We sell radio-controlled helicopters of the 450 size, and their spares, under our own brand and have them made under contract. Each helicopter needs three small digital position servos to move its swashplate; we want one of our own.

1. At 6 V: 0.235 N·m at stall, and 60 degrees in 0.08 s (750 degrees a second). It must hold 0.08 N·m through a flight, in moving air.
2. Travel of 60 degrees each way from neutral, at a 1520 microsecond pulse.
3. Supply 4.8 to 6.0 V; no more than 7 W at stall.
4. The frame bay takes a body of at most 23.0 × 12.1 mm. Two M2 screws, 28.5 mm apart on the centre line, hold it; the seat is 36 mm long.
5. Room: 19 mm below the mounting face, and 15 mm above it, arm included.
6. The output axis lies 5.6 mm from the middle, toward the lead's end. Our arms need a 25-tooth shaft, 4.9 mm across, tapped M2. Supply one arm, for M2 ball studs at 13.3 and 16.3 mm.
7. Lost motion at the arm under 1.5 degrees.
8. At most 16 g without arm, lead and plug.
9. Three-wire lead with a JR-type plug (2.54 mm pitch, 0.64 mm pins), safe against a tug.
10. Dry outdoor use with constant vibration.
11. A model shop must be able to change worn drive parts with hand tools, without unsoldering.
12. 60,000 a year. Buyers pay above the middle of the market; performance comes first, but cost still counts.
13. The maker moulds plastics and turns small precision parts. Its finest gear hob is module 0.3, and it grinds no bore under 3 mm.

# The design

**What the rod asks for**

At stall the rod pulls 0.235 / 0.0163 = 14.4 N on the outer stud. The output must turn at 750 / 6 = 125 rpm. An 8 × 12 mm brushed motor fits between the side walls with metal left round it. It gives 2.3 mN·m stalled at 1.2 A and runs at 25,000 rpm free. With the drive transistors in circuit I count on 1.15 A and 2.2 mN·m.

That brackets the reduction. Speed allows at most 25,000 / 125 = 200:1. Torque needs 0.235 / (0.0022 × 0.57) = 187:1 if each of four meshes passes 87%, which is my estimate for thin grease. I choose 192:1.

**Four meshes on two shafts**

Fewer meshes would lose less. But after a first stage of 4.7:1, two more would each need about 6.4:1. With 9-tooth pinions and the module 0.3 hob, that means 58-tooth wheels of 17.4 mm pitch diameter in a body 12 mm wide. So I take 10:47 and then three times 9:31. Those three sit at 6.0 mm centres, with wheels 9.6 mm over the tips. The first pair is module 0.2, which the hob can't cut: its pinion is parted from drawn pinion wire and its wheel is moulded.

The output axis is given at x = −5.6. A fixed pin stands at x = 0.4 and the motor at 6.1. The gears alternate between the pin and the output axis, so they stack up rather than along the body. Pinions are shifted out by half a module and wheels in by as much. This avoids undercut on nine teeth and keeps the wheels clear of the case.

Working back from stall, the third gear carries 0.235 / (3.44 × 0.87) = 78 mN·m, the second 26 and the first about 9. The last mesh carries 0.235 / 0.00465 = 51 N, or 54 N along the line of action. On a 2.1 mm face with a combined radius of 0.36 mm, the flank stress is √(54 × 210,000 / (5.72 × 2.1 × 0.36)), about 1,600 MPa. That calls for hardened steel on both sides. The mesh before it sees about 1,200 MPa: a hardened pinion on a 42CrMo4 wheel as supplied. The second wheel and first pinion are brass, at about 570 MPa, and the fast first wheel acetal. Whether brass and unhardened steel last must still be worked out; if not, they must give way to hardened steel.

The teeth of the three hobbed pinions run the whole length and are turned down toward one end to stubs. These enter grooves in the wheel, so form carries the torque and the press only holds the pair together.

**Holding the output**

A 5 × 8 × 2 ball bearing in the tower takes the upper end. A second one under the output gear would add 2 mm of height and need a plate of its own between the gears. Instead the angle sensor's shaft guides the gear from below, in a brass bush moulded into the gear deck. From mid-bush to mid-bearing is 9.3 mm. At the worst rod angle for each, the bearing takes about 56 N and the bush about 28 N. The 1.4 mm shaft then bends by 28 × 4.8 = 134 N·mm, about 500 MPa, or up to 650 with the second gear's own loads, so it is hardened steel. Its clip groove lies below the bush, out of the bending.

The 1.2 mm gear pin is pressed into a brass seat in the deck and also enters a boss in the top case. Held only at the bottom, it would see 54 × 5.15 = 278 N·mm, over 1,600 MPa; held at both ends, about 360 MPa.

The output gear turns the sensor through an acetal key that presses 0.05 mm on the shaft's flat (0.02 at the limits of key and hole), so the sensor follows without play; its creep is to be tested. The gear also carries a 25-tooth spline finer than any hob here. I mould it in 420 stainless steel, then ream, tap, harden and grind the journal.

**Heat and the case**

Holding 0.08 N·m takes about 0.39 A, or 0.39² × 5 = 0.76 W in the winding. A plastic wall 1.85 mm thick round the motor would add some 18 K (0.76 × 0.00185 / (0.3 × 0.000266)) and keep the heat in one place. So the middle of the case is aluminium 6063: one extruded section, sawn to 10.6 mm, milled and anodised, with the motor glued into its pocket. Its sides give 724 mm². At 50 W/m²K in moving air that is about 21 K of rise; in still air at 15, about 70 K.

A jammed arm puts 1.15² × 5 = 6.6 W into the winding instead of 0.76, and warms the 0.9 g rotor by some 18 K a second. So I give the controller two limits. After one second at a standstill on more than half drive, it allows only half until the arm moves again: 0.575² × 5 = 1.65 W, and still 0.12 N·m at 6 V or 0.096 at 4.8. The case heats more slowly, and a temperature sensor on the controller's chip watches over it: at 65 °C the drive is lowered until it gets no hotter. A flight at 0.08 N·m adds 21 K, or 25 with the copper at 65 °C, so it stays below that in air of up to 40 °C.

Top case, bottom cover, deck and arm are moulded in PA6-GF30. At 60,000 a year the moulds pay, and they give pegs, ribs and bosses for nothing extra, in return for draft on the walls. The tabs are 2.5 mm thick. Four 1.4 × 18 screws pass through cover and middle and form their thread in the top case. Their heads stand 0.3 mm proud, and the servo stands on them.

**Board and lead**

The board lies under the motor, soldered to its two terminals. Pegs on two legs of the deck locate it, and a foam cushion presses it up. A film disc insulates the motor's rear face. Three short, slack wires go to the sensor. The lead leaves through a notch in the cover's rim, where a 0.2 mm rib pinches it against the aluminium.

**Putting it together**

1. Press pinions into wheels, the pin into the deck and the bearing into the top case. Glue the sensor under the deck.
2. Set the deck on the middle case and glue in the motor from below; a dowel sets its angle.
3. Grease and stack the gears and washer. Push on the output gear while the sensor shaft can still rest on an anvil. Fit the top case.
4. Solder the lead and the sensor's wires to the board, set it on its pegs and solder it to the motor. Lay the lead in its notch, and close the cover with four screws. Add the label, arm and M2 screw with its locking patch.

For a gear change, the arm and four screws come off and the top lifts away; the board stays soldered. The deck has to be held down while the output gear is pulled off the sensor's shaft. Pushing the key back over the flat takes an estimated 20 N. With the board in place, that push lands on the sensor's clip and glue, so it must be done gently.

**Check against the brief**

- Stall torque: 2.2 × 192 × 0.57 = 241 mN·m, a thin margin, and only for one second at a standstill before the controller halves it; to be tested. Fresh grease may pass up to 80%. The teeth would then see over 40% more than I sized for, so gear life needs testing too.
- Speed: 25,000 / 192 = 130 rpm, or 0.077 s for 60 degrees before friction and acceleration. Running up the rotor adds about 0.003 s, so with friction I expect a miss from rest. The reduction must come down if the meshes' losses allow it, or the motor change; to be tested.
- Continuous 0.08 N·m: to be tested in moving air. Long holding in still air is a weak spot: 70 K of rise would make the aluminium hot enough to burn a finger, so at 65 °C the controller gives up torque instead. Even that burns a finger that stays on it for a few seconds, so the limit must come down or the label warn of the heat. Both limits are still to be written into the firmware and tested, and with them whether the chip follows the heat of case and winding closely enough.
- Travel: met mechanically, with stops at 90 degrees each way for the 60 asked. The controller is to drive no further than 85; its firmware and the neutral pulse are still to be written and tested.
- Supply and power: 6 × 1.15 = 6.9 W; to be tested, as is running at 4.8 V.
- Bay and mounting: met as drawn, with a body of 22.9 × 12.0 in 23.0 × 12.1, tabs 32.4 long on a 36 mm seat and holes 28.5 apart. Moulding and damp may use up the 0.1 mm left; to be measured.
- Room: met, 16.8 mm of 19 below the mounting face and 13.4 of 15 above it, to the top of the arm's screw.
- Output axis, shaft and studs: met, at 5.6 mm, with 25 teeth on 4.9 mm, M2, and holes at 13.3 and 16.3.
- Lost motion: about 1 degree estimated; to be tested.
- Mass: about 13.9 g estimated, within 16; to be weighed.
- Plug: met, with three sockets at 2.54 mm for 0.64 mm pins. Tug on the lead: to be tested.
- Dry use: not shown; there are no seals, so rain and fine dust can enter. Dust and vibration: to be tested.
- Worn drive parts: missed for the motor with its pinion, and for the sensor, whose shaft carries the second gear: both are glued and soldered in. Before release, they must be made to plug into the board and be held without glue, which the model doesn't have yet. Only 0.5 mm is free between board and cover, too little for sockets, but the brief leaves 2.2 mm for a deeper cover. Sockets, longer terminals, that cover and clamps for motor and sensor have to be worked out, and a trial must show that the contacts carry 1.15 A under constant vibration. The other gears can be changed with hand tools; whether the sensor's clip and glue bear the push is to be tested.
- Cost: not costed; quotes are still needed. The metal gears and aluminium middle are where the money goes.
- Maker's limits: met for hob and bores; the metal moulding of the output gear, the pinion wire, the broaching of the metal wheels' grooves and the aluminium extrusion must be bought in. The two hardened pinions and the output gear keep their reamed bores unground.

The travel stops stay open too. At stall the tab presses 54 N on 0.85 mm², about 64 MPa. They end the swing of an arm turned gently, but won't survive a hand that forces it. They need a larger contact face, or a metal stop in the top case.

design.py (build123d, millimetres) builds the pieces and their assembly, and ends with product, the parts list, where each made piece names the folder of its shop programs. Its other words: bodies: what moves as one, the first standing still; joins: how the copies of a body hold; joints: a tree, each at 0 in the pose drawn; flexible: thin and springy; stops: copies that meet at the end of a range; couples: gears, screws, belts and cables; cables: drawn only; order: each copy with the way it comes from, and how far; show: about six seconds of the product at work; stands: false if it is held, hung or bolted down; mounted: what a wall, door or bench holds; part_of: the larger machine; yearly: how many are made in a year; spec: the ratings, loads, sizes and flows of such a product; drives: what moves each axis; tools: tool points with their payload; tolerances: datums, sizes and fits that matter, by piece. Part 1 of 2:

FILE: design.py
import math

from build123d import *

# Case pieces are drawn with z = 0 at the underside of the bottom cover and x along the case.

# Case
LENGTH, WIDTH, CORNER_R = 22.9, 12.0, 0.8
LOWER_SEAM, UPPER_SEAM = 3.7, 14.3
DRAFT, TOWER_DRAFT, STEP_DRAFT = 0.5, 1.0, 3.0
WALL, FLOOR_R = 0.8, 0.2
LEAD_IN = 0.2
OUTPUT_X = -5.6

# Gear train, 192:1; each stage is module, pinion teeth, wheel teeth, face width
STAGES = [(0.2, 10, 47, 0.8), (0.3, 9, 31, 0.9), (0.3, 9, 31, 1.3), (0.3, 9, 31, 2.1)]
PRESSURE_ANGLE, SHIFT, BACKLASH = 20, 0.5, 0.012  # pinions are shifted out and wheels in; backlash of each gear
PINION_ADDENDUM, MOULDED_BACKLASH = 0.9, 0.03  # the pinions' tips are shortened
CENTRES = [module * (pinion + wheel) / 2 for module, pinion, wheel, face in STAGES]
PIN_X = OUTPUT_X + CENTRES[3]
MOTOR_X = PIN_X + CENTRES[0]
DECK_Z = UPPER_SEAM + WALL
WHEEL_Z = [DECK_Z + rise for rise in (0.2, 1.3, 2.5, 4.2)]  # undersides of the four wheels
WHEEL_TOP = [z + stage[3] for z, stage in zip(WHEEL_Z, STAGES)]
STUB_D, SPLINE_PILOT_D = 2.9, 2.4  # each wheel is splined for stubs of its pinion's teeth, which carry the torque
STUB_PRESS = [0.1, 0.01, 0.01]  # on the lands of the stubs, in the acetal, the brass and the steel wheel
PRESS_GROWTH = 0.02  # the acetal wheel's teeth are moulded so much further in, as the press spreads its rim
HUB_D = 2.1  # the plain hubs of the second and third pinion clear the tips of the wheel beside them
END_PLAY, PINION_OVER, EDGE_BREAK, BORE_BREAK = 0.05, 0.1, 0.1, 0.1  # each stack of gears floats by 0.2 in all
PIN_D, PIN_LENGTH, PIN_Z, PIN_FLOAT = 1.2, 10.0, 13.8, 0.2
SEAT_TOP = DECK_Z + 2 * END_PLAY
SEAT_D, SEAT_FLANGE_D, SEAT_FLANGE, SEAT_LENGTH = 1.8, 2.3, 0.5, SEAT_TOP - PIN_Z  # brass seat of the gear pin, moulded into the deck
BUSH_D, BUSH_FLANGE_D, BUSH_LIP_BORE = 2.2, 2.9, 1.9  # brass bush beside it: the output's lower bearing and its seat downward
POT_SHAFT_D, POT_FLAT, POT_FLAT_Z, POT_SHAFT_TOP = 1.4, 0.3, 21.1, 22.9
RUNNING_PLAY, PIN_PRESS = 0.02, 0.01  # pin and shaft are bought at size, so these fits lie in the reamed bores
PINION_BORES = [d + RUNNING_PLAY for d in (PIN_D, POT_SHAFT_D, PIN_D)]
SEAT_BORE, BUSH_BORE = PIN_D - PIN_PRESS, POT_SHAFT_D + RUNNING_PLAY
HUB_Z = [SEAT_TOP + END_PLAY, SEAT_TOP + 2 * END_PLAY, WHEEL_TOP[1] + PINION_OVER + END_PLAY]  # undersides of the three pinions
MOTOR_PINION_BORE, MOTOR_PINION_BREAK, MOTOR_PINION_LENGTH, MOTOR_PINION_Z = 1.0, 0.05, 1.3, 15.0

# Output gear and its bearing
BEARING_BORE, BEARING_D, BEARING_WIDTH, BEARING_Z, RING_WALL = 5.0, 8.0, 2.0, 22.8, 0.45  # MR85
BEARING_TOP = BEARING_Z + BEARING_WIDTH
SHOULDER_D, JOURNAL_PLAY = 5.8, 0.01  # g6: the journal slides into the bearing as the case closes
JOURNAL_D = BEARING_BORE - JOURNAL_PLAY
STOP_TAB_WIDTH, STOP_TAB_TOP, STOP_TAB_R = 1.7, BEARING_Z - 2 * END_PLAY, 0.5
SPLINE_TEETH, SPLINE_D, SPLINE_ROOT_D, SPLINE_LAND, SHAFT_TOP = 25, 4.9, 4.4, 0.1, 27.9  # micro servo spline 25T
HORN_THREAD, HORN_PITCH, HORN_THREAD_DEPTH, TAP_DRILL_DEPTH, DRILL_POINT = 2.0, 0.4, 3.8, 4.5, 118  # M2
SHAFT_BORE = POT_SHAFT_D + RUNNING_PLAY / 2  # round and reamed through: it slides on the potentiometer's shaft
KEY_D, KEY_HOLE, KEY_LENGTH, KEY_Z, KEY_BITE = 1.05, 1.0, 5.0, 22.0, 0.05  # an acetal key across the hub presses on the shaft's flat, and turns it without play
KEY_X = POT_FLAT - KEY_BITE + KEY_D / 2
KEY_LIMITS, KEY_HOLE_ZONE = [-0.02, 0.04], 0.04  # of the key's diameter, and of its reamed hole's place from the shaft's axis
WASHER_D, WASHER_BORE, WASHER_THICK = 3.0, 1.5, 0.2
TRAVEL, COMMAND_LIMIT = 90, 85  # each way from neutral, to the stops and as far as the controller drives; a receiver commands 60

# Top case
TAB_Z, TAB_THICK, TAB_SPAN, TAB_R, TAB_EDGE_R = 16.5, 2.5, 32.4, 1.5, 0.2
MOUNT_PITCH, MOUNT_HOLE = 28.5, 2.1
ROOF_Z, ROOF_EDGE_R, ROOF_BLEND_R = 20.4, 0.4, 5.0
ARCH = [(-11.5, 21.0), (-4.5, 22.4), (4.2, ROOF_Z)]  # the roof over the gears: eaves, crest, foot
ROOF_WALL = 0.9
TOWER_D, TOWER_Z, TOWER_EDGE_R = 11.4, 25.5, 0.3
PIN_TOWER_D, PIN_TOWER_Z, PIN_BOSS_D, PIN_BOSS_Z = 5.7, 23.4, 2.8, 24.7
TOWER_ROOM_D, PINION_ROOM_D, SHAFT_HOLE = 9.9, 4.0, 5.4
CEILING_Z = WHEEL_TOP[3] + 2 * PINION_OVER
BEARING_SEAT_D, SEAT_RIBS, SEAT_RIB_R, SEAT_RIB_LENGTH, RIB_BITE = 7.98, 8, 0.3, 1.3, 0.05  # crush ribs grip the outer ring where the seat comes out large
BEARING_GUIDE_D, SEAT_LEAD_IN = 8.05, 0.3  # the ring is led freely past the stops to the seat's mouth
GROOVE_TOP = STOP_TAB_TOP + LEAD_IN
RING_RELIEF_D, RING_RELIEF = 7.2, 0.1  # keeps the roof off the bearing's inner ring
RIB_XS, RIB_WIDTH, RIB_Y = (-2.6, 5.8), 0.8, 4.4  # ribs that hold the deck down
PILOT_D, PILOT_DEPTH, TOP_BOSS_R = 1.2, 4.7, 1.35
LABEL_X, LABEL_LENGTH, LABEL_WIDTH, LABEL_R, LABEL_THICK = 8.05, 5.7, 9.9, 0.5, 0.1

# Case screws and locating pegs
SCREW_INSET = 1.4
SCREW_PITCH = (LENGTH - 2 * SCREW_INSET, WIDTH - 2 * SCREW_INSET)
SCREWS = [(sx * SCREW_PITCH[0] / 2, sy * SCREW_PITCH[1] / 2) for sx, sy in ((-1, -1), (1, -1), (1, 1), (-1, 1))]
SCREW_D, SCREW_LENGTH, SCREW_THREAD, SCREW_LEAD, SCREW_HOLE = 1.4, 18.0, 5.0, 0.45, 1.6
SCREW_HEAD_D, SCREW_HEAD_HEIGHT, NOTCH_DEPTH, NOTCH_R = 2.4, 0.7, 0.4, 1.5
CROSS_RECESS = (1.4, 0.3, 0.5)
BASE_Z = SCREW_HEAD_HEIGHT - NOTCH_DEPTH  # the servo stands on its screw heads
PEGS = [(2.4, side * 4.4) for side in (-1, 1)]
PEG_HOLE, PEG_D, PEG_HEIGHT = 1.3, 1.2, 1.2

# Middle case
MIDDLE_INSET, MIDDLE_R = 0.1, 0.4  # the plastic parts stand a little proud of it at both seams
MIDDLE_LENGTH, MIDDLE_WIDTH = LENGTH - 2 * MIDDLE_INSET, WIDTH - 2 * MIDDLE_INSET
MIDDLE_WALL, MIDDLE_BOSS_R, VOID_R = 1.0, 1.5, 0.4
VOID_END_X, NECK_WIDTH, POCKET_D, POCKET_LEAD_IN = 0.9, 4.2, 8.1, 0.3

# Bottom cover
COVER_WALL, COVER_EDGE_R, COVER_BOSS_R, LEDGE_R, PEG_POST_R = 0.9, 0.2, 1.5, 2.3, 1.2
WIRE_D = 1.3
LEAD_NOTCH_WIDTH = 3 * WIRE_D
PINCH_WIDTH, PINCH_HEIGHT = 0.5, 0.2  # rib in the notch

# Motor, potentiometer and gear deck
MOTOR_D, MOTOR_LENGTH, MOTOR_BOSS_D, MOTOR_BOSS_HEIGHT, MOTOR_SHAFT_D = 8.0, 12.0, 3.0, 0.5, 1.0
MOTOR_KNURL_D = 1.09  # the knurl on the shaft is drawn smooth, at its crests
MOTOR_Z = UPPER_SEAM - MOTOR_LENGTH
ARMATURE_D, ARMATURE_LENGTH, ARMATURE_Z, AIR_GAP, MOTOR_SHAFT_Z = 5.2, 8.0, 2.5, 0.2, 0.5
DOWEL_X, DOWEL_D, DOWEL_HEIGHT, DOWEL_HOLE = 2.7, 0.9, 0.6, 1.0  # a dowel on the deck enters the one hole in the can's face, and sets its angle and polarity
TERMINAL_Y, TERMINAL_D, TERMINAL_LENGTH = 2.8, 0.6, 1.2
POT_D, POT_FLATS, POT_HEIGHT, POT_BOSS_D, POT_BOSS_HEIGHT = 7.9, 7.0, 3.6, 3.4, 0.45
BOSS_Z, POT_RECESS = PIN_Z - WALL, 0.9  # underside of the plastic below seat and bush; room for the potentiometer's boss and clip
POT_TOP = BOSS_Z - POT_RECESS
POT_Z = POT_TOP - POT_HEIGHT
LUGS, LUG_SIZE = [(-2.8, side * 1.4) for side in (0, -1, 1)], (0.3, 0.8, 1.5)  # solder lugs of the wiper and the track's ends
WIPER_D, WIPER_THICK = 4.0, 0.6
CLIP_D, CLIP_GROOVE, CLIP_THICK, CLIP_MOUTH = 3.25, 1.2, 0.3, 1.0  # DIN 6799
CLIP_Z = POT_TOP + POT_BOSS_HEIGHT + END_PLAY  # the groove lies below the bush, where the shaft doesn't bend
DECK_PLAY, SEAT_BOSS_D, BUSH_BOSS_D = 0.05, 3.7, 5.0
LEG_WIDTH, LEG_THICK, LEG_PLAY = 3.0, 1.05, 0.03  # two legs of the deck flank the potentiometer and stand on the board
LEGS = [(OUTPUT_X, side * (POT_FLATS / 2 + LEG_PLAY + LEG_THICK / 2)) for side in (-1, 1)]
LEG_PEG_D, LEG_PEG_HEIGHT, LEG_PEG_HOLE = 0.8, 0.7, 0.9

# First wheel
GATE_R, GATES, DIMPLE_D, DIMPLE_DEPTH = 2.8, 3, 1.4, 0.15  # dimples keep the gates' scars off the deck

# Board
PAD_THICK, PAD_D, PAD_HOLE = 0.2, 8.4, 0.65  # film under the motor's whole rear face, close round its terminals
BOARD_THICK, BOARD_PLAY = 0.8, 0.15
BOARD_Z = MOTOR_Z - PAD_THICK - BOARD_THICK
BOARD_TOP = BOARD_Z + BOARD_THICK
CUSHION_X, CUSHION_LENGTH, CUSHION_WIDTH, CUSHION_R, CUSHION_THICK = -1.5, 12.0, 5.0, 1.0, 0.7  # foam in the cover, squeezed to 0.5, presses the board on legs and motor
LEAD_PADS = [(-9.3, side * 1.5) for side in (1, 0, -1)]  # signal, plus, ground
POT_PADS = [(x, 3.8) for x in (-1.8, -0.3, -3.3)]  # wiper, 5 V, ground
MOTOR_PADS = [(MOTOR_X, side * TERMINAL_Y) for side in (1, -1)]
WIRE_HOLE, TERMINAL_HOLE, POT_WIRE_D = 0.7, 0.8, 0.6
POT_WIRE_LOOPS = [[(-7.4, -0.5, 5.2), (-4.8, -1.7, 4.8), (-2.2, -0.6, 4.8), (-1.8, 2.4, 4.5)],
                  [(-7.4, -2.0, 5.2), (-4.4, -2.9, 4.8), (-0.9, -1.7, 4.8), (-0.3, 2.2, 4.6)],
                  [(-7.5, 0.8, 5.2), (-5.4, -0.4, 4.8), (-3.5, 0.4, 4.8), (-3.3, 2.6, 4.4)]]  # slack that lets the board out of the case

# Horn
HORN_ANGLE, NEUTRAL_ANGLE = -96, -90
OUTPUT_ANGLE = HORN_ANGLE - 90  # at neutral the stop tab points to the lead end
HORN_Z, ARM_Z, ARM_THICK, HORN_HUB_D, ARM_TIP_R, ARM_EDGE_R = 25.8, 26.8, 2.0, 7.1, 2.2, 0.35
ARM_TOP, HORN_PARTING = ARM_Z + ARM_THICK, ARM_Z + 0.5
LINK_HOLES, LINK_HOLE_D = (13.3, 16.3), 1.6
RIM_D, RIM_BORE, RIM_HEIGHT, RIM_EDGE_R = 6.9, 4.8, 0.6, 0.4
HORN_SCREW_HOLE, SPLINE_GRIP, SOCKET_LEAD_IN = 2.2, 0.015, 0.4  # the socket is tight on the spline
BUTTON_D, BUTTON_HEIGHT, BUTTON_RIM, BUTTON_FLAT, BUTTON_SOCKET = 3.8, 1.1, 0.3, 2.0, 1.5
BUTTON_SOCKET_DEPTH, HORN_SCREW_LENGTH = 0.7, 4.0

# JR plug: three sockets at 2.54 for 0.64 square pins
PLUG_AT, PLUG_ANGLE = (-24.0, -18.0, 0), 4
PLUG_PITCH, PLUG_LENGTH, PLUG_WIDTH, PLUG_HEIGHT, PLUG_KEY = 2.54, 14.2, 7.7, 2.6, 0.5
COLLAR_LENGTH, COLLAR_WIDTH = 4.6, 8.3
WINDOW_X, LANCE_TIP_X, LANCE_ROOT_X, LANCE_WIDTH, LANCE_FLUTE, LANCE_BARB = 5.7, 6.9, 11.3, 1.9, 0.8, 0.3
FLUTE_END_X, WING_R = 10.6, 0.3
CONTACT_SIZE, CONTACT_WALL, CONTACT_TOP, CONTACT_X, CONTACT_LENGTH, PIN_ENTRY_ANGLE = 1.6, 0.2, 2.1, 0.5, 12.0, 30

# The lead as it lies, folded twice and wrapped round itself: points of the red wire, and the way from it to the white one
UPRIGHT, ACROSS = (0, 0, 1), (-1, 0, 0)
LEAD = [
    ((-13.0, -0.1, 3.4), (-0.2, 0.9, 0.4)), ((-14.7, -1.0, 3.6), (-0.1, 0.3, 0.9)), ((-15.3, -2.9, 3.7), UPRIGHT), ((-13.4, -5.7, 3.7), UPRIGHT),
    ((-10.5, -7.7, 3.7), UPRIGHT), ((-7.0, -9.5, 3.7), UPRIGHT), ((-3.0, -11.1, 3.7), UPRIGHT), ((3.0, -12.9, 3.6), UPRIGHT),
    ((9.0, -13.7, 3.5), UPRIGHT), ((15.0, -14.2, 3.5), UPRIGHT), ((18.0, -14.6, 3.5), (-0.3, 0, 0.9)), ((18.9, -15.6, 3.5), (-0.5, 0.3, 0.8)),
    ((17.5, -16.4, 3.5), (-0.2, 0.4, 0.9)), ((14.0, -16.4, 3.5), UPRIGHT), ((8.0, -16.3, 3.4), UPRIGHT), ((3.0, -16.7, 3.4), UPRIGHT),
    ((-1.1, -16.6, 3.6), UPRIGHT), ((-4.6, -16.0, 3.8), UPRIGHT), ((-6.6, -15.3, 3.8), UPRIGHT), ((-6.2, -13.9, 3.6), UPRIGHT),
    ((-3.7, -13.5, 3.4), UPRIGHT), ((0.0, -13.8, 3.5), UPRIGHT), ((5.0, -14.8, 3.4), UPRIGHT), ((10.0, -15.0, 3.4), UPRIGHT),
    ((13.0, -15.1, 2.9), (0.7, 0, 0.7)), ((14.2, -15.6, 1.2), (0.3, -0.9, 0.3)), ((13.6, -17.1, 1.4), (-0.8, -0.5, 0.3)),
    ((13.1, -17.9, 3.4), ACROSS), ((12.5, -17.2, 5.4), ACROSS), ((11.8, -14.8, 6.1), ACROSS), ((11.1, -12.6, 5.3), ACROSS),
    ((10.7, -12.0, 3.2), ACROSS), ((10.3, -12.9, 1.2), ACROSS), ((9.9, -15.0, 0.7), ACROSS), ((9.5, -16.9, 1.3), ACROSS),
    ((9.1, -17.9, 3.4), ACROSS), ((8.7, -17.2, 5.4), ACROSS), ((8.3, -14.8, 6.1), ACROSS), ((7.9, -12.4, 5.3), ACROSS),
    ((7.6, -11.7, 3.2), ACROSS), ((7.1, -12.7, 1.2), ACROSS), ((6.5, -15.0, 0.7), ACROSS), ((6.1, -17.1, 1.3), ACROSS),
    ((5.6, -18.1, 3.4), ACROSS), ((4.5, -17.8, 5.4), (-0.9, -0.4, -0.1)), ((2.7, -16.1, 6.2), (-0.7, -0.7, -0.2)), ((0.3, -15.1, 5.8), (-0.2, -0.9, -0.4)),
    ((-1.3, -15.0, 4.1), (0.7, -0.7, -0.1)), ((-2.7, -15.2, 1.8), (0.9, -0.4, -0.2)), ((-4.4, -16.0, 0.9), (0.6, -1.0, 0)), ((-6.6, -16.7, 1.1), (0.4, -1.4, 0)),
]

UP = (Align.CENTER, Align.CENTER, Align.MIN)
DOWN = (Align.CENTER, Align.CENTER, Align.MAX)


def polar(radius, angle):
    return radius * math.cos(angle), radius * math.sin(angle)


def tip_diameter(module, teeth, shift):
    return module * (teeth + 2 * (PINION_ADDENDUM if shift > 0 else 1) + 2 * shift)


def gear_outline(module, teeth, shift, backlash=BACKLASH):
    """Involute spur teeth with round roots, one tooth on +x."""
    alpha, pitch_r = math.radians(PRESSURE_ANGLE), module * teeth / 2
    base_r, tip_r = pitch_r * math.cos(alpha), tip_diameter(module, teeth, shift) / 2
    root_r = pitch_r - module * (1.25 - shift)
    foot_r = root_r + 0.2 * module
    start_r = max(base_r, foot_r)

    def half_angle(r):
        at = math.acos(min(base_r / r, 1))
        return (math.pi / 2 + 2 * shift * math.tan(alpha) - backlash / module) / teeth + math.tan(alpha) - alpha - math.tan(at) + at

    radii = [foot_r, start_r + 0.4 * (tip_r - start_r), tip_r]
    step = 2 * math.pi / teeth
    with BuildSketch(mode=Mode.PRIVATE) as outline:
        with BuildLine():
            for centre in (k * step for k in range(teeth)):
                rising, falling = ([polar(r, centre + side * half_angle(r)) for r in radii] for side in (-1, 1))
                ThreePointArc(*rising)
                ThreePointArc(rising[-1], polar(tip_r, centre), falling[-1])
                ThreePointArc(*falling[::-1])
                ThreePointArc(falling[0], polar(root_r, centre + step / 2), polar(foot_r, centre + step - half_angle(foot_r)))
        make_face()
    return outline.sketch


def spline_outline(play=0.0):
    """The serration of the output shaft, one tooth on +x."""
    step, tip_r, root_r = 2 * math.pi / SPLINE_TEETH, SPLINE_D / 2 + play, SPLINE_ROOT_D / 2 + play
    land = SPLINE_LAND / SPLINE_D
    tooth = [(tip_r, -land), (tip_r, land), (root_r, step / 2 - land), (root_r, step / 2 + land)]
    with BuildSketch(mode=Mode.PRIVATE) as outline:
        Polygon(*[polar(r, k * step + angle) for k in range(SPLINE_TEETH) for r, angle in tooth], align=None)
    return outline.sketch


def room_outline(wall, boss_r, corner_r=0.3, posts=0):
    """The inside of the case in plan: walls, a boss round each screw, and posts under the pegs."""
    with BuildSketch(mode=Mode.PRIVATE) as outline:
        Rectangle(LENGTH - 2 * wall, WIDTH - 2 * wall)
        add(corner_blocks(boss_r), mode=Mode.SUBTRACT)
        if posts:
            with Locations(*[(x, math.copysign(WIDTH / 2, y)) for x, y in PEGS]):
                SlotCenterToCenter(WIDTH - 2 * PEGS[1][1], 2 * posts, rotation=90, mode=Mode.SUBTRACT)
        corners = [v for v in outline.vertices() if abs(v.X) > LENGTH / 2 - wall - 1e-6 or abs(v.Y) > WIDTH / 2 - wall - 1e-6]
        fillet(corners, corner_r)
    return outline.sketch


def above_roof(drop):
    """Side view of all that lies above the arched roof, lowered by drop."""
    arch = [(x, z - drop) for x, z in ARCH]
    with BuildSketch(mode=Mode.PRIVATE) as side:
        with BuildLine():
            ThreePointArc(*arch)
            Polyline(arch[2], (LENGTH, arch[2][1]), (LENGTH, 2 * TOWER_Z), (arch[0][0], 2 * TOWER_Z), arch[0])
        make_face()
        fillet(side.vertices().sort_by_distance((*arch[2], 0))[0], ROOF_BLEND_R)
    return side.sketch


def circle_at(part, x, y, z, d):
    """The round edges of diameter d about an upright axis, at height z."""
    return [e for e in part.edges().filter_by(GeomType.CIRCLE) if (e.arc_center - Vector(x, y, z)).length < 1e-3 and abs(2 * e.radius - d) < 0.08]


def drafted(sketch, z, height, angle=DRAFT):
    """The sketch, extruded from z by height (down, if negative), narrowing by the draft angle."""
    solids = []
    for face in sketch.faces():
        with BuildPart(mode=Mode.PRIVATE) as prism:
            extrude(Pos(0, 0, z) * face, amount=height, dir=(0, 0, 1))
            draft([f for f in prism.faces() if abs(f.normal_at().Z) < 1e-6], Plane.XY.offset(z), angle if height > 0 else -angle)
        solids.append(prism.solid())
    return solids


def corner_blocks(r):
    """A block in each corner of the case, rounded about its screw."""
    with BuildSketch(mode=Mode.PRIVATE) as blocks, GridLocations(LENGTH, WIDTH, 2, 2):
        RectangleRounded(2 * (SCREW_INSET + r), 2 * (SCREW_INSET + r), r)
    return blocks.sketch


def make_top_case():
    with BuildPart() as case:
        # Gear box with its arched roof
        with BuildSketch(Plane.XY.offset(TAB_Z)):
            RectangleRounded(LENGTH, WIDTH, CORNER_R)
        extrude(amount=TOWER_Z - TAB_Z, taper=DRAFT)
        with BuildSketch(Plane.XZ):
            add(above_roof(0))
        extrude(amount=WIDTH, both=True, mode=Mode.SUBTRACT)
        eaves = [e for e in case.edges() if e.bounding_box().min.Z > TAB_Z + 1 and e.bounding_box().size.Y < WIDTH - 2 * CORNER_R + 0.01]
        fillet(eaves, ROOF_EDGE_R)

        # Mounting tabs and the skirt under them
        with BuildPart() as tabs:
            with BuildSketch(Plane.XY.offset(TAB_Z)):
                RectangleRounded(TAB_SPAN, WIDTH, TAB_R)
            extrude(amount=TAB_THICK, taper=DRAFT)
            fillet(tabs.edges().group_by(Axis.Z)[-1], TAB_EDGE_R)
            with Locations((0, 0, TAB_Z)), GridLocations(MOUNT_PITCH, 0, 2, 1):
                Cone(MOUNT_HOLE / 2, MOUNT_HOLE / 2 + TAB_THICK * math.tan(math.radians(TOWER_DRAFT)), TAB_THICK, align=UP, mode=Mode.SUBTRACT)
        with BuildSketch(Plane.XY.offset(TAB_Z).reverse()):
            RectangleRounded(LENGTH, WIDTH, CORNER_R)
        extrude(amount=TAB_Z - UPPER_SEAM, taper=DRAFT)

        # Output tower, pin tower and pin boss
        for x, d, top in ((OUTPUT_X, TOWER_D, TOWER_Z), (PIN_X, PIN_TOWER_D, PIN_TOWER_Z), (PIN_X, PIN_BOSS_D, PIN_BOSS_Z)):
            with BuildPart() as tower:
                with BuildSketch(Plane.XY.offset(ROOF_Z)), Locations((x, 0)):
                    Circle(d / 2)
                extrude(amount=top - ROOF_Z, taper=TOWER_DRAFT)
                fillet(tower.edges().group_by(Axis.Z)[-1], TOWER_EDGE_R)

        # Gear chamber, with screw bosses and the ribs that hold the deck down
        with BuildPart(mode=Mode.SUBTRACT) as chamber:
            add(drafted(room_outline(WALL, TOP_BOSS_R), UPPER_SEAM, TOWER_Z - UPPER_SEAM))
            with BuildSketch(Plane.XZ):
                add(above_roof(ROOF_WALL))
            extrude(amount=WIDTH, both=True, mode=Mode.SUBTRACT)
            fillet([e for e in chamber.edges() if e.bounding_box().min.Z > TAB_Z and e.bounding_box().size.Y < WIDTH - 3 * WALL], FLOOR_R)
            with BuildSketch(mode=Mode.PRIVATE) as ribs, Locations(*[(x, side * WIDTH / 2) for x in RIB_XS for side in (-1, 1)]):
                RectangleRounded(RIB_WIDTH, WIDTH - 2 * RIB_Y, LEAD_IN)
            add(drafted(ribs.sketch, DECK_Z, TOWER_Z - DECK_Z, -DRAFT), mode=Mode.SUBTRACT)

        # Room for the last mesh, and the groove whose ends stop the output gear's tab
        for x, d in ((OUTPUT_X, TOWER_ROOM_D), (PIN_X, PINION_ROOM_D)):
            with BuildSketch(Plane.XY.offset(WHEEL_Z[3])), Locations((x, 0)):
                Circle(d / 2)
            extrude(amount=CEILING_Z - WHEEL_Z[3], taper=DRAFT, mode=Mode.SUBTRACT)
        with BuildSketch(Plane.XY.offset(CEILING_Z)):
            with Locations((OUTPUT_X, 0)):
                Circle(TOWER_ROOM_D / 2 - (CEILING_Z - WHEEL_Z[3]) * math.tan(math.radians(DRAFT)))
            split(bisect_by=Plane.YZ.offset(OUTPUT_X + STOP_TAB_WIDTH / 2), keep=Keep.BOTTOM)
        extrude(amount=GROOVE_TOP - CEILING_Z, taper=DRAFT, mode=Mode.SUBTRACT)

        # Guide for the bearing, and the lead-in of its seat, which is wider over the groove
        with Locations((OUTPUT_X, 0, CEILING_Z)):
            Cylinder(BEARING_GUIDE_D / 2, GROOVE_TOP - CEILING_Z, align=UP, mode=Mode.SUBTRACT)
            Cone(BEARING_GUIDE_D / 2 + LEAD_IN, BEARING_GUIDE_D / 2, LEAD_IN, align=UP, mode=Mode.SUBTRACT)
        with Locations((OUTPUT_X, 0, GROOVE_TOP)):
            Cone(BEARING_GUIDE_D / 2, BEARING_SEAT_D / 2, SEAT_LEAD_IN, align=UP, mode=Mode.SUBTRACT)
        with BuildPart(mode=Mode.SUBTRACT):
            with Locations((OUTPUT_X, 0, GROOVE_TOP)):
                Cone(BEARING_SEAT_D / 2 + SEAT_LEAD_IN, BEARING_SEAT_D / 2, SEAT_LEAD_IN, align=UP)
            split(bisect_by=Plane.YZ.offset(OUTPUT_X + STOP_TAB_WIDTH / 2 - EDGE_BREAK), keep=Keep.BOTTOM)

        # Bearing seat with its ribs, shaft hole, pin seat and screw pilots
        with Locations((OUTPUT_X, 0, CEILING_Z)):
            Cylinder(BEARING_SEAT_D / 2, BEARING_TOP - CEILING_Z, align=UP, mode=Mode.SUBTRACT)
            Cylinder(RING_RELIEF_D / 2, BEARING_TOP + RING_RELIEF - CEILING_Z, align=UP, mode=Mode.SUBTRACT)
            Cylinder(SHAFT_HOLE / 2, TOWER_Z - CEILING_Z, align=UP, mode=Mode.SUBTRACT)
        with Locations((OUTPUT_X, 0, BEARING_TOP - SEAT_RIB_LENGTH)), PolarLocations(BEARING_D / 2 - RIB_BITE + SEAT_RIB_R, SEAT_RIBS):
            Cylinder(SEAT_RIB_R, SEAT_RIB_LENGTH, align=UP)
            Cone(SEAT_RIB_R / 2, SEAT_RIB_R, SEAT_RIB_R, align=DOWN)
        with Locations((PIN_X, 0, CEILING_Z)):
            Cylinder(PIN_D / 2, PIN_Z + PIN_LENGTH + PIN_FLOAT - CEILING_Z, align=UP, mode=Mode.SUBTRACT)
            Cone(PIN_D / 2 + LEAD_IN, PIN_D / 2, LEAD_IN, align=UP, mode=Mode.SUBTRACT)
        with Locations(*[(x, y, UPPER_SEAM) for x, y in SCREWS]):
            Cylinder(PILOT_D / 2, PILOT_DEPTH, align=UP, mode=Mode.SUBTRACT)
            Cone(PILOT_D / 2 + LEAD_IN, PILOT_D / 2, LEAD_IN, align=UP, mode=Mode.SUBTRACT)
    return case.part


def middle_section(pocket_d):
    """The middle case in plan: a room for the potentiometer, and a neck to the motor's pocket."""
    with BuildSketch(mode=Mode.PRIVATE) as section:
        RectangleRounded(MIDDLE_LENGTH, MIDDLE_WIDTH, MIDDLE_R)
        with BuildSketch(mode=Mode.SUBTRACT) as void:
            add(room_outline(MIDDLE_INSET + MIDDLE_WALL, MIDDLE_BOSS_R, FLOOR_R))
            split(bisect_by=Plane.YZ.offset(VOID_END_X), keep=Keep.BOTTOM)
            Rectangle(2 * MOTOR_X, NECK_WIDTH)
            fillet(void.vertices().filter_by_position(Axis.X, VOID_END_X - 0.01, VOID_END_X + 0.01), VOID_R)
            with Locations((MOTOR_X, 0)):
                Circle(pocket_d / 2)
    return section.sketch


def make_middle_case():
    height = UPPER_SEAM - LOWER_SEAM
    with BuildPart() as case:
        with BuildSketch(Plane.XY.offset(LOWER_SEAM)):
            add(middle_section(POCKET_D))
        extrude(amount=height)
        # Screw and peg holes, and the lead-ins of the peg holes and the motor's pocket
        with Locations(*[(x, y, LOWER_SEAM) for x, y in SCREWS]):
            Cylinder(SCREW_HOLE / 2, height, align=UP, mode=Mode.SUBTRACT)
        for x, y in PEGS:
            with Locations((x, y, LOWER_SEAM)):
                Cylinder(PEG_HOLE / 2, height, align=UP, mode=Mode.SUBTRACT)
                Cone(PEG_HOLE / 2 + LEAD_IN, PEG_HOLE / 2, LEAD_IN, align=UP, mode=Mode.SUBTRACT)
            with Locations((x, y, UPPER_SEAM)):
                Cone(PEG_HOLE / 2, PEG_HOLE / 2 + LEAD_IN, LEAD_IN, align=DOWN, mode=Mode.SUBTRACT)
        with Locations((MOTOR_X, 0, LOWER_SEAM)):
            Cone(POCKET_D / 2 + POCKET_LEAD_IN, POCKET_D / 2, POCKET_LEAD_IN, align=UP, mode=Mode.SUBTRACT)
    return case.part


def make_bottom_cover():
    rim = Plane.XY.offset(LOWER_SEAM)
    with BuildPart() as cover:
        with BuildSketch(rim.reverse()):
            RectangleRounded(LENGTH, WIDTH, CORNER_R)
        extrude(amount=LOWER_SEAM, taper=DRAFT)
        fillet(cover.edges().group_by(Axis.Z)[0], COVER_EDGE_R)
        # Corner notches for the screw heads
        add(drafted(corner_blocks(NOTCH_R), 0, NOTCH_DEPTH, STEP_DRAFT), mode=Mode.SUBTRACT)

        # Room for the board, which lies on its cushion just clear of a ledge in each corner
        with BuildPart(mode=Mode.SUBTRACT) as room:
            add(drafted(room_outline(COVER_WALL, COVER_BOSS_R, posts=PEG_POST_R), LOWER_SEAM, WALL - LOWER_SEAM))
            add(drafted(corner_blocks(LEDGE_R), WALL, BOARD_Z - BOARD_PLAY - WALL, STEP_DRAFT), mode=Mode.SUBTRACT)
            fillet(room.edges().group_by(Axis.Z)[0], FLOOR_R)

        # Notch for the lead, with a rib that pinches it against the middle case
        with BuildSketch(Plane.YZ.offset(-LENGTH / 2)):
            add(lead_notch())
        extrude(amount=2 * COVER_WALL, mode=Mode.SUBTRACT)
        with Locations((COVER_WALL / 2 - LENGTH / 2, 0, LOWER_SEAM - WIRE_D)):
            Box(PINCH_WIDTH, LEAD_NOTCH_WIDTH + 2 * PINCH_WIDTH, PINCH_HEIGHT, align=UP)

        # Screw holes, and pegs that locate the cover in the middle case
        with Locations(*[(x, y, 0) for x, y in SCREWS]):
            Cone(SCREW_HOLE / 2, SCREW_HOLE / 2 - LOWER_SEAM * math.tan(math.radians(DRAFT)), LOWER_SEAM, align=UP, mode=Mode.SUBTRACT)
        with BuildSketch(rim), Locations(*PEGS):
            Circle(PEG_D / 2)
        extrude(amount=PEG_HEIGHT)
        chamfer(cover.edges().group_by(Axis.Z)[-1], LEAD_IN)
    return cover.part


def lead_notch():
    """End view of the notch for the three wires."""
    flare = WIRE_D * math.tan(math.radians(STEP_DRAFT))
    half, floor = LEAD_NOTCH_WIDTH / 2, LOWER_SEAM - WIRE_D
    with BuildSketch(mode=Mode.PRIVATE) as notch:
        Polygon((-half, floor), (half, floor), (half + flare, LOWER_SEAM), (-half - flare, LOWER_SEAM), align=None)
        fillet(notch.vertices().group_by(Axis.Y)[0], VOID_R)
    return notch.sketch


def make_gear_deck():
    under = Plane.XY.offset(UPPER_SEAM)
    with BuildPart() as deck:
        # Plate: the step on which the top case centres
        add(drafted(room_outline(WALL + DECK_PLAY, TOP_BOSS_R + DECK_PLAY), UPPER_SEAM, DECK_Z - UPPER_SEAM, TOWER_DRAFT))
        chamfer(deck.edges().group_by(Axis.Z)[-1], LEAD_IN)

        # Boss of the bush, on which the potentiometer seats, and boss of the pin seat, hollowed for the motor
        with BuildSketch(under.reverse()), Locations((OUTPUT_X, 0)):
            Circle(BUSH_BOSS_D / 2)
        extrude(amount=UPPER_SEAM - POT_TOP, taper=DRAFT)
        with BuildSketch(under.reverse()):
            with Locations((OUTPUT_X, 0)):
                Rectangle(CENTRES[3] + SEAT_BOSS_D / 2, SEAT_BOSS_D, align=(Align.MIN, Align.CENTER))
            with Locations((MOTOR_X, 0)):
                Circle(MOTOR_D / 2 + DECK_PLAY, mode=Mode.SUBTRACT)
        extrude(amount=UPPER_SEAM - BOSS_Z, taper=DRAFT)

        # Legs that clock the potentiometer by its flats and stand on the board, each with a peg that locates it
        with BuildSketch(mode=Mode.PRIVATE) as legs, Locations(*LEGS):
            RectangleRounded(LEG_WIDTH, LEG_THICK, SEAT_LEAD_IN)
        add(drafted(legs.sketch, UPPER_SEAM, BOARD_TOP - UPPER_SEAM))
        with BuildSketch(Plane.XY.offset(BOARD_TOP).reverse()), Locations(*LEGS):
            Circle(LEG_PEG_D / 2)
        extrude(amount=LEG_PEG_HEIGHT)
        chamfer(deck.edges().group_by(Axis.Z)[0], LEAD_IN)

        # Pegs that locate the deck in the middle case, and the motor's dowel
        with BuildPart() as pegs:
            with BuildSketch(under.reverse()), Locations(*PEGS):
                Circle(PEG_D / 2)
            extrude(amount=PEG_HEIGHT)
            chamfer(pegs.edges().group_by(Axis.Z)[0], LEAD_IN)
        with BuildPart() as dowel:
            with Locations((MOTOR_X + DOWEL_X, 0, UPPER_SEAM)):
                Cylinder(DOWEL_D / 2, DOWEL_HEIGHT, align=DOWN)
            chamfer(dowel.edges().group_by(Axis.Z)[0], LEAD_IN)

        # Pilots of motor and potentiometer
        for x, d, z, depth in ((MOTOR_X, MOTOR_BOSS_D + RUNNING_PLAY, UPPER_SEAM, WALL), (OUTPUT_X, POT_BOSS_D + DECK_PLAY, POT_TOP, POT_RECESS)):
            with Locations((x, 0, z)):
                Cylinder(d / 2, depth, align=UP, mode=Mode.SUBTRACT)
                Cone(d / 2 + LEAD_IN, d / 2, LEAD_IN, align=UP, mode=Mode.SUBTRACT)

        # Rooms of the pin seat and the bush, which stands on a lip
        for x, d, flange_d in ((PIN_X, SEAT_D, SEAT_FLANGE_D), (OUTPUT_X, BUSH_D, BUSH_FLANGE_D)):
            with Locations((x, 0, PIN_Z)):
                Cylinder(d / 2, SEAT_LENGTH, align=UP, mode=Mode.SUBTRACT)
                Cylinder(flange_d / 2, SEAT_FLANGE, align=UP, mode=Mode.SUBTRACT)
        with Locations((OUTPUT_X, 0, BOSS_Z)):
            Cylinder(BUSH_LIP_BORE / 2, PIN_Z - BOSS_Z, align=UP, mode=Mode.SUBTRACT)
    return deck.part


def make_horn():
    """Arm along +x, at the heights of the case."""
    parting = Plane.XY.offset(HORN_PARTING)
    with BuildPart() as horn:
        # Arm and hub, drafted both ways from the parting, with rounded edges
        with BuildSketch(parting):
            add(arm_outline())
        extrude(amount=ARM_TOP - HORN_PARTING, taper=DRAFT)
        fillet(horn.edges().group_by(Axis.Z)[-1], ARM_EDGE_R)
        with BuildSketch(parting.reverse()):
            add(arm_outline())
        extrude(amount=HORN_PARTING - ARM_Z, taper=DRAFT)
        fillet(horn.edges().group_by(Axis.Z)[0], ARM_EDGE_R)
        with BuildSketch(parting.reverse()):
            Circle(HORN_HUB_D / 2 - END_PLAY)
        extrude(amount=HORN_PARTING - HORN_Z, taper=DRAFT)
        fillet(horn.edges().group_by(Axis.Z)[0], ARM_EDGE_R)
        # Flat-topped rim about the screw head
        foot, flare = ARM_TOP - ARM_EDGE_R, (RIM_HEIGHT + ARM_EDGE_R) * math.tan(math.radians(STEP_DRAFT))
        with BuildSketch(Plane.XZ) as rim:
            Polygon((RIM_BORE / 2, foot), (RIM_D / 2, foot), (RIM_D / 2 - flare, ARM_TOP + RIM_HEIGHT), (RIM_BORE / 2 + flare, ARM_TOP + RIM_HEIGHT), align=None)
            fillet(rim.vertices().group_by(Axis.Y)[-1], RIM_EDGE_R)
        revolve(axis=Axis.Z)
        with Locations(*[(x, 0, ARM_Z) for x in LINK_HOLES]):
            Cylinder(LINK_HOLE_D / 2, ARM_THICK, align=UP, mode=Mode.SUBTRACT)

        # Spline socket with its lead-in, and the screw hole
        with BuildSketch(Plane.XY.offset(HORN_Z)):
            add(spline_outline(-SPLINE_GRIP), rotation=OUTPUT_ANGLE - HORN_ANGLE)
        extrude(amount=SHAFT_TOP - HORN_Z, mode=Mode.SUBTRACT)
        with Locations((0, 0, HORN_Z)):
            Cone(SPLINE_D / 2 + EDGE_BREAK, SPLINE_D / 2 + EDGE_BREAK - SOCKET_LEAD_IN, SOCKET_LEAD_IN, align=UP, mode=Mode.SUBTRACT)
            Cylinder(HORN_SCREW_HOLE / 2, ARM_TOP - HORN_Z, align=UP, mode=Mode.SUBTRACT)
    return horn.part


def arm_outline():
    reach, hub_r = LINK_HOLES[-1], HORN_HUB_D / 2
    flank = math.acos((hub_r - ARM_TIP_R) / reach)
    (x0, y0), (x1, y1) = polar(hub_r, flank), polar(ARM_TIP_R, flank)
    with BuildSketch(mode=Mode.PRIVATE) as outline:
        with BuildLine():
            ThreePointArc((x0, y0), (-hub_r, 0), (x0, -y0))
            Line((x0, -y0), (reach + x1, -y1))
            ThreePointArc((reach + x1, -y1), (reach + ARM_TIP_R, 0), (reach + x1, y1))
            Line((reach + x1, y1), (x0, y0))
        make_face()
    return outline.sketch


def stub_socket(stage):
    """The bore of that stage's wheel: a round pilot, and a groove for each stub of its pinion."""
    with BuildSketch(mode=Mode.PRIVATE) as socket:
        add(gear_outline(*STAGES[stage + 1][:2], SHIFT), rotation=PINION_ANGLES[stage + 1])
        Circle(STUB_D / 2, mode=Mode.INTERSECT)
        Circle(SPLINE_PILOT_D / 2)
    return socket.sketch


def wheel(stage, backlash=BACKLASH, growth=0.0):
    module, _, teeth, face = STAGES[stage]
    mouth_r = STUB_D / 2 + EDGE_BREAK
    with BuildPart() as gear:
        with BuildSketch():
            add(gear_outline(module, teeth, -SHIFT - growth / module, backlash))
            add(stub_socket(stage), mode=Mode.SUBTRACT)
        extrude(amount=face)
        with Locations((0, 0, face)):
            Cone(mouth_r - face / 2, mouth_r, face / 2, align=DOWN, mode=Mode.SUBTRACT)
    return gear.part


def pinion_sizes(stage):
    """The pinion that is pressed into that stage's wheel: the diameter over its stubs, and the heights at which hub, stubs and teeth end."""
    return STUB_D + STUB_PRESS[stage], *(z - HUB_Z[stage] for z in (WHEEL_Z[stage], WHEEL_TOP[stage], WHEEL_TOP[stage + 1] + PINION_OVER))


def spigot_outline(stage):
    """Diameter and height of each corner, from the pinion's underside to the shoulder that the wheel stops on."""
    spigot_d, hub, spigot, length = pinion_sizes(stage)
    foot = hub if hub > EDGE_BREAK else 0
    stubs = [(spigot_d - 2 * LEAD_IN, foot), (spigot_d, foot + LEAD_IN), (spigot_d, spigot)]
    return [(HUB_D, 0), (HUB_D, foot), *stubs] if foot else stubs


def pinion(stage):
    """The teeth run the whole length, and are turned down to stubs for the wheel."""
    module, teeth = STAGES[stage + 1][:2]
    spigot_d, hub, spigot, length = pinion_sizes(stage)
    with BuildPart() as gear:
        with BuildSketch():
            add(gear_outline(module, teeth, SHIFT))
        extrude(amount=length)
        with BuildSketch(Plane.XZ):
            Polygon((spigot_d, 0), (spigot_d, spigot), *[(d / 2, z) for d, z in spigot_outline(stage)[::-1]], align=None)
        revolve(axis=Axis.Z, mode=Mode.SUBTRACT)
        Cylinder(PINION_BORES[stage] / 2, length, align=UP, mode=Mode.SUBTRACT)
        chamfer([edge for z in (0, length) for edge in circle_at(gear, 0, 0, z, PINION_BORES[stage])], BORE_BREAK)
    return gear.part


def make_first_wheel():
    with BuildPart() as gear:
        add(wheel(0, MOULDED_BACKLASH, PRESS_GROWTH))
        with PolarLocations(GATE_R, GATES):
            Cone(DIMPLE_D / 2, DIMPLE_D / 2 - DIMPLE_DEPTH, DIMPLE_DEPTH, align=UP, mode=Mode.SUBTRACT)
    return gear.part


def make_second_wheel():
    return wheel(1)


def make_third_wheel():
    return wheel(2)


def make_first_pinion():
    return pinion(0)


def make_second_pinion():
    return pinion(1)


def make_third_pinion():
    return pinion(2)


def make_motor_pinion():
    module, teeth = STAGES[0][:2]
    with BuildPart() as gear:
        with BuildSketch():
            add(gear_outline(module, teeth, SHIFT))
            Circle(MOTOR_PINION_BORE / 2, mode=Mode.SUBTRACT)
        extrude(amount=MOTOR_PINION_LENGTH)
        chamfer(circle_at(gear, 0, 0, 0, MOTOR_PINION_BORE), MOTOR_PINION_BREAK)
    return gear.part


def output_blank(stock=0.0):
    """The output gear as moulded, with stock on its journal; stop tab on +x, at the heights of the case."""
    module, _, teeth, face = STAGES[3]
    with BuildPart() as gear:
        with BuildSketch(Plane.XY.offset(WHEEL_Z[3])):
            add(gear_outline(module, teeth, -SHIFT))
        extrude(amount=face)
        # Hub with the stop tab
        with BuildSketch(Plane.XY.offset(WHEEL_TOP[3])) as hub:
            Rectangle(TOWER_D, STOP_TAB_WIDTH, align=(Align.MIN, Align.CENTER))
            Circle(tip_diameter(module, teeth, -SHIFT) / 2, mode=Mode.INTERSECT)
            Circle(SHOULDER_D / 2)
            fillet(hub.vertices().filter_by_position(Axis.X, 0, SHOULDER_D / 2 - 0.01), STOP_TAB_R)
        extrude(amount=STOP_TAB_TOP - WHEEL_TOP[3])
        # Shoulder and journal of the bearing
        with BuildSketch(Plane.XZ):
            journal_r = JOURNAL_D / 2 + stock
            Polygon((0, STOP_TAB_TOP), (SHOULDER_D / 2, STOP_TAB_TOP), (SHOULDER_D / 2, BEARING_Z), (journal_r, BEARING_Z), (journal_r, BEARING_TOP),
                    (SPLINE_D / 2 + JOURNAL_PLAY / 2 + stock, BEARING_TOP + LEAD_IN), (0, BEARING_TOP + LEAD_IN), align=None)
        revolve(axis=Axis.Z)
        # Spline with its lead-in
        with BuildSketch(Plane.XY.offset(BEARING_TOP + LEAD_IN)):
            add(spline_outline())
        extrude(amount=SHAFT_TOP - BEARING_TOP - LEAD_IN)
        with BuildSketch(Plane.XZ):
            Polygon((SPLINE_D / 2 - LEAD_IN, SHAFT_TOP), (SPLINE_D / 2 + LEAD_IN, SHAFT_TOP - 2 * LEAD_IN), (SPLINE_D / 2 + LEAD_IN, SHAFT_TOP), align=None)
        revolve(axis=Axis.Z, mode=Mode.SUBTRACT)
    return gear.part


def make_output_gear():  # moulded in metal, as no hob cuts so fine a spline
    with BuildPart() as gear:
        add(output_blank())
        # M2 for the horn screw
        drill_r = (HORN_THREAD - HORN_PITCH) / 2
        with Locations((0, 0, SHAFT_TOP)):
            Cylinder(HORN_THREAD / 2, HORN_THREAD_DEPTH, align=DOWN, mode=Mode.SUBTRACT)
            Cylinder(drill_r, TAP_DRILL_DEPTH, align=DOWN, mode=Mode.SUBTRACT)
            Cone(HORN_THREAD / 2, HORN_THREAD / 2 + EDGE_BREAK, EDGE_BREAK, align=DOWN, mode=Mode.SUBTRACT)
        with Locations((0, 0, SHAFT_TOP - TAP_DRILL_DEPTH)):
            Cone(0, drill_r, drill_r / math.tan(math.radians(DRILL_POINT / 2)), align=DOWN, mode=Mode.SUBTRACT)
        # Bore for the potentiometer's shaft, and the hole of the drive key across it
        with Locations((0, 0, WHEEL_Z[3])):
            Cylinder(SHAFT_BORE / 2, SHAFT_TOP - WHEEL_Z[3], align=UP, mode=Mode.SUBTRACT)
            Cone(SHAFT_BORE / 2 + LEAD_IN, SHAFT_BORE / 2, LEAD_IN, align=UP, mode=Mode.SUBTRACT)
        with BuildSketch(Plane.XZ), Locations((KEY_X, KEY_Z)):
            Circle(KEY_HOLE / 2)
        extrude(amount=SHOULDER_D / 2, both=True, mode=Mode.SUBTRACT)
    return gear.part


def make_drive_key():
    """Along x, about its middle."""
    with BuildPart() as key:
        with BuildSketch(Plane.YZ):
            Circle(KEY_D / 2)
        extrude(amount=KEY_LENGTH / 2, both=True)
        chamfer(key.edges().filter_by(GeomType.CIRCLE), LEAD_IN)
    return key.part


def insert(d, flange_d, bore):
    """A brass sleeve that is moulded into the deck, anchored by its flange."""
    with BuildPart() as sleeve:
        Cylinder(d / 2, SEAT_LENGTH, align=UP)
        Cylinder(flange_d / 2, SEAT_FLANGE, align=UP)
        Cylinder(bore / 2, SEAT_LENGTH, align=UP, mode=Mode.SUBTRACT)
        chamfer([edge for z in (0, SEAT_LENGTH) for edge in circle_at(sleeve, 0, 0, z, bore)], BORE_BREAK)
    return sleeve.part


def make_pin_seat():
    return insert(SEAT_D, SEAT_FLANGE_D, SEAT_BORE)


def make_shaft_bush():
    return insert(BUSH_D, BUSH_FLANGE_D, BUSH_BORE)


def board_outline():
    return room_outline(COVER_WALL + BOARD_PLAY, COVER_BOSS_R + BOARD_PLAY, posts=PEG_POST_R + BOARD_PLAY)


def make_board():  # the bare board, without its parts
    with BuildPart() as board:
        with BuildSketch():
            add(board_outline())
            with Locations(*LEAD_PADS, *POT_PADS):
                Circle(WIRE_HOLE / 2, mode=Mode.SUBTRACT)
            with Locations(*MOTOR_PADS):
                Circle(TERMINAL_HOLE / 2, mode=Mode.SUBTRACT)
            with Locations(*LEGS):
                Circle(LEG_PEG_HOLE / 2, mode=Mode.SUBTRACT)
        extrude(amount=BOARD_THICK)
    return board.part


def make_insulating_pad():
    with BuildPart() as pad:
        with BuildSketch():
            Circle(PAD_D / 2)
            with GridLocations(0, 2 * TERMINAL_Y, 1, 2):
                Circle(PAD_HOLE / 2, mode=Mode.SUBTRACT)
        extrude(amount=PAD_THICK)
    return pad.part


def make_board_cushion():
    with BuildPart() as cushion:
        with BuildSketch():
            RectangleRounded(CUSHION_LENGTH, CUSHION_WIDTH, CUSHION_R)
        extrude(amount=CUSHION_THICK)
    return cushion.part


def make_label():
    with BuildPart() as label:
        with BuildSketch():
            RectangleRounded(LABEL_LENGTH, LABEL_WIDTH, LABEL_R)
        extrude(amount=LABEL_THICK)
    return label.part


# Bought parts


def make_motor_can():  # magnets, brushes and bushes are drawn as one with the can
    """Rear face at z = 0, with the two terminals under it."""
    with BuildPart() as can:
        Cylinder(MOTOR_D / 2, MOTOR_LENGTH, align=UP)
        fillet(can.edges().group_by(Axis.Z)[-1], VOID_R)
        with Locations((0, 0, MOTOR_LENGTH)):
            Cylinder(MOTOR_BOSS_D / 2, MOTOR_BOSS_HEIGHT, align=UP)
        chamfer(can.edges().group_by(Axis.Z)[-1], EDGE_BREAK)
        with GridLocations(0, 2 * TERMINAL_Y, 1, 2):
            Cylinder(TERMINAL_D / 2, TERMINAL_LENGTH, align=DOWN)
        with Locations((0, 0, ARMATURE_Z - AIR_GAP)):
            Cylinder(ARMATURE_D / 2 + AIR_GAP, ARMATURE_LENGTH + 2 * AIR_GAP, align=UP, mode=Mode.SUBTRACT)
        with Locations((0, 0, MOTOR_SHAFT_Z)):
            Cylinder((MOTOR_SHAFT_D + RUNNING_PLAY) / 2, MOTOR_LENGTH, align=UP, mode=Mode.SUBTRACT)
        with Locations((DOWEL_X, 0, MOTOR_LENGTH)):
            Cylinder(DOWEL_HOLE / 2, DOWEL_HEIGHT + LEAD_IN, align=DOWN, mode=Mode.SUBTRACT)
    return can.part


def make_motor_rotor():
    with BuildPart() as rotor:
        with Locations((0, 0, MOTOR_SHAFT_Z + END_PLAY)):
            Cylinder(MOTOR_SHAFT_D / 2, MOTOR_PINION_Z + MOTOR_PINION_LENGTH - MOTOR_Z - MOTOR_SHAFT_Z - END_PLAY, align=UP)
        chamfer(rotor.edges().group_by(Axis.Z)[-1], EDGE_BREAK)
        with Locations((0, 0, MOTOR_PINION_Z - MOTOR_Z)):
            Cylinder(MOTOR_KNURL_D / 2, MOTOR_PINION_LENGTH - 2 * LEAD_IN, align=UP)
        with Locations((0, 0, ARMATURE_Z)):
            Cylinder(ARMATURE_D / 2, ARMATURE_LENGTH, align=UP)
    return rotor.part

def make_potentiometer():  # track and bush are drawn as one with the body
    """At the heights of the case."""
    with BuildPart() as pot:
        with BuildSketch(Plane.XY.offset(POT_Z)):
            Circle(POT_D / 2)
            Rectangle(2 * POT_D, POT_FLATS, mode=Mode.INTERSECT)
        extrude(amount=POT_HEIGHT)
        chamfer(pot.edges().group_by(Axis.Z)[-1], LEAD_IN)
        with Locations((0, 0, POT_TOP)):
            Cylinder(POT_BOSS_D / 2, POT_BOSS_HEIGHT, align=UP)
        with Locations(*[(x, y, POT_Z) for x, y in LUGS]):
            Box(*LUG_SIZE, align=DOWN)
        with Locations((0, 0, POT_Z)):
            Cylinder((POT_SHAFT_D + END_PLAY) / 2, POT_HEIGHT + POT_BOSS_HEIGHT, align=UP, mode=Mode.SUBTRACT)
            Cylinder(WIPER_D / 2 + AIR_GAP, WIPER_THICK + END_PLAY, align=UP, mode=Mode.SUBTRACT)
    return pot.part


def make_potentiometer_shaft():
    with BuildPart() as shaft:
        with Locations((0, 0, POT_Z)):
            Cylinder(WIPER_D / 2, WIPER_THICK, align=UP)
            Cylinder(POT_SHAFT_D / 2, POT_FLAT_Z - POT_Z, align=UP)
        with BuildSketch(Plane.XY.offset(POT_FLAT_Z)):
            Circle(POT_SHAFT_D / 2)
            split(bisect_by=Plane.YZ.offset(POT_FLAT), keep=Keep.BOTTOM)
        extrude(amount=POT_SHAFT_TOP - POT_FLAT_Z)
        chamfer(shaft.edges().group_by(Axis.Z)[-1], SEAT_LEAD_IN)
        with BuildSketch(Plane.XY.offset(CLIP_Z)):
            Circle(POT_SHAFT_D)
            Circle(CLIP_GROOVE / 2, mode=Mode.SUBTRACT)
        extrude(amount=CLIP_THICK + END_PLAY, mode=Mode.SUBTRACT)
    return shaft.part


def make_shaft_clip():
    with BuildPart() as clip:
        with BuildSketch():
            Circle(CLIP_D / 2)
            Circle(CLIP_GROOVE / 2, mode=Mode.SUBTRACT)
            Rectangle(CLIP_D, CLIP_MOUTH, align=(Align.MIN, Align.CENTER), mode=Mode.SUBTRACT)
        extrude(amount=CLIP_THICK)
    return clip.part


def ring(outer, bore, width, edge=0.0):
    with BuildPart() as part:
        with BuildSketch():
            Circle(outer / 2)
            Circle(bore / 2, mode=Mode.SUBTRACT)
        extrude(amount=width)
        if edge:
            chamfer(part.edges().filter_by(GeomType.CIRCLE), edge)
    return part.part


def make_bearing_outer_ring():  # balls and cage are drawn as one with this ring
    return ring(BEARING_D, BEARING_BORE + 2 * RING_WALL + 2 * END_PLAY, BEARING_WIDTH, EDGE_BREAK)


def make_bearing_inner_ring():
    return ring(BEARING_BORE + 2 * RING_WALL, BEARING_BORE, BEARING_WIDTH, EDGE_BREAK)


def make_thrust_washer():
    return ring(WASHER_D, WASHER_BORE, WASHER_THICK)


def make_gear_pin():
    with BuildPart() as pin:
        Cylinder(PIN_D / 2, PIN_LENGTH, align=UP)
        chamfer(pin.edges().filter_by(GeomType.CIRCLE), LEAD_IN)
    return pin.part


def make_case_screw():
    """The head bears at z = 0, and the shank points to -z."""
    with BuildPart() as screw:
        Cylinder(SCREW_HEAD_D / 2, SCREW_HEAD_HEIGHT, align=UP)
        fillet(screw.edges().group_by(Axis.Z)[-1], SCREW_HEAD_HEIGHT / 2)
        Cylinder(SCREW_D / 2, SCREW_LENGTH, align=DOWN)
        chamfer(screw.edges().group_by(Axis.Z)[0], LEAD_IN)
        with Locations((0, 0, SCREW_HEAD_HEIGHT)), PolarLocations(0, 2, angular_range=180):
            Box(*CROSS_RECESS, align=DOWN, mode=Mode.SUBTRACT)
    return screw.part


def make_horn_screw():
    with BuildPart() as screw:
        with BuildSketch(Plane.XZ):
            with BuildLine():
                crown = RadiusArc((BUTTON_D / 2, BUTTON_RIM), (BUTTON_FLAT / 2, BUTTON_HEIGHT), -BUTTON_D / 2)
                Polyline(crown @ 1, (0, BUTTON_HEIGHT), (0, 0), (BUTTON_D / 2, 0), crown @ 0)
            make_face()
        revolve(axis=Axis.Z)
        Cylinder(HORN_THREAD / 2, HORN_SCREW_LENGTH, align=DOWN)
        chamfer(screw.edges().group_by(Axis.Z)[0], LEAD_IN)
        with BuildSketch(Plane.XY.offset(BUTTON_HEIGHT)):
            RegularPolygon(BUTTON_SOCKET / 2, 6, major_radius=False)
        extrude(amount=-BUTTON_SOCKET_DEPTH, mode=Mode.SUBTRACT)
    return screw.part


def make_plug_housing():
    """Mating face at x = 0, lying on z = 0."""
    along = (Align.MIN, Align.CENTER, Align.MIN)
    ways = [k * PLUG_PITCH for k in (-1, 0, 1)]
    with BuildPart() as plug:
        Box(PLUG_LENGTH, PLUG_WIDTH, PLUG_HEIGHT, align=along)
        chamfer(plug.edges().filter_by(Axis.X).group_by(Axis.Z)[0], PLUG_KEY)
        with Locations((PLUG_LENGTH - COLLAR_LENGTH, 0, 0)):
            Box(COLLAR_LENGTH, COLLAR_WIDTH, PLUG_HEIGHT, align=along)
        # Window, and a way for each socket with its tapered pin entry
        with Locations((WINDOW_X, 0, CONTACT_TOP - LEAD_IN)):
            Box(LANCE_ROOT_X - WINDOW_X, COLLAR_WIDTH, PLUG_HEIGHT, align=along, mode=Mode.SUBTRACT)
        with Locations(*[(CONTACT_X, y, CONTACT_TOP - CONTACT_SIZE) for y in ways]):
            Box(PLUG_LENGTH, CONTACT_SIZE, CONTACT_SIZE, align=along, mode=Mode.SUBTRACT)
        with BuildSketch(Plane.YZ), Locations(*[(y, CONTACT_TOP - CONTACT_SIZE / 2) for y in ways]):
            Rectangle(CONTACT_SIZE, CONTACT_SIZE)
        extrude(amount=CONTACT_X, taper=PIN_ENTRY_ANGLE, mode=Mode.SUBTRACT)
        # Lances, each with a flute on its back and a barb behind the socket's box
        with Locations(*[(LANCE_TIP_X, y, CONTACT_TOP) for y in ways]):
            Box(LANCE_ROOT_X - LANCE_TIP_X, LANCE_WIDTH, PLUG_HEIGHT - CONTACT_TOP, align=along)
        with Locations(*[(LANCE_TIP_X, y, CONTACT_TOP - LANCE_BARB) for y in ways]):
            Box(2 * LANCE_BARB, LANCE_FLUTE, LANCE_BARB, align=along)
        with Locations(*[(LANCE_TIP_X + 2 * LANCE_BARB, y, PLUG_HEIGHT - EDGE_BREAK) for y in ways]):
            Box(FLUTE_END_X - LANCE_TIP_X - 2 * LANCE_BARB, LANCE_FLUTE, EDGE_BREAK, align=along, mode=Mode.SUBTRACT)
    return plug.part


def make_plug_contact():
    """A box socket with an open crimp barrel, along +x from its mouth, its floor on z = 0."""
    along = (Align.MIN, Align.CENTER, Align.MIN)
    bore = CONTACT_SIZE - 2 * CONTACT_WALL
    with BuildPart() as contact:
        Box(CONTACT_LENGTH, CONTACT_SIZE, CONTACT_SIZE, align=along)
        fillet(contact.edges().filter_by(Axis.X).group_by(Axis.Z)[-1], WING_R)
        with Locations((0, 0, CONTACT_WALL)):
            Box(CONTACT_LENGTH, bore, bore, align=along, mode=Mode.SUBTRACT)
        with Locations((WINDOW_X - CONTACT_X, 0, CONTACT_SIZE / 2)):
            Box(CONTACT_LENGTH, CONTACT_WALL, CONTACT_SIZE, align=along, mode=Mode.SUBTRACT)
        with Locations((LANCE_TIP_X - CONTACT_X, 0, CONTACT_SIZE / 2)):
            Box(CONTACT_LENGTH, CONTACT_SIZE, CONTACT_SIZE, align=along, mode=Mode.SUBTRACT)
    return contact.part


def meshed(angle, teeth, mate_teeth, toward):
    """The turn of a gear whose mate is turned by angle and sees it in the direction toward."""
    return toward + 180 + 180 / mate_teeth - (angle - toward) * teeth / mate_teeth
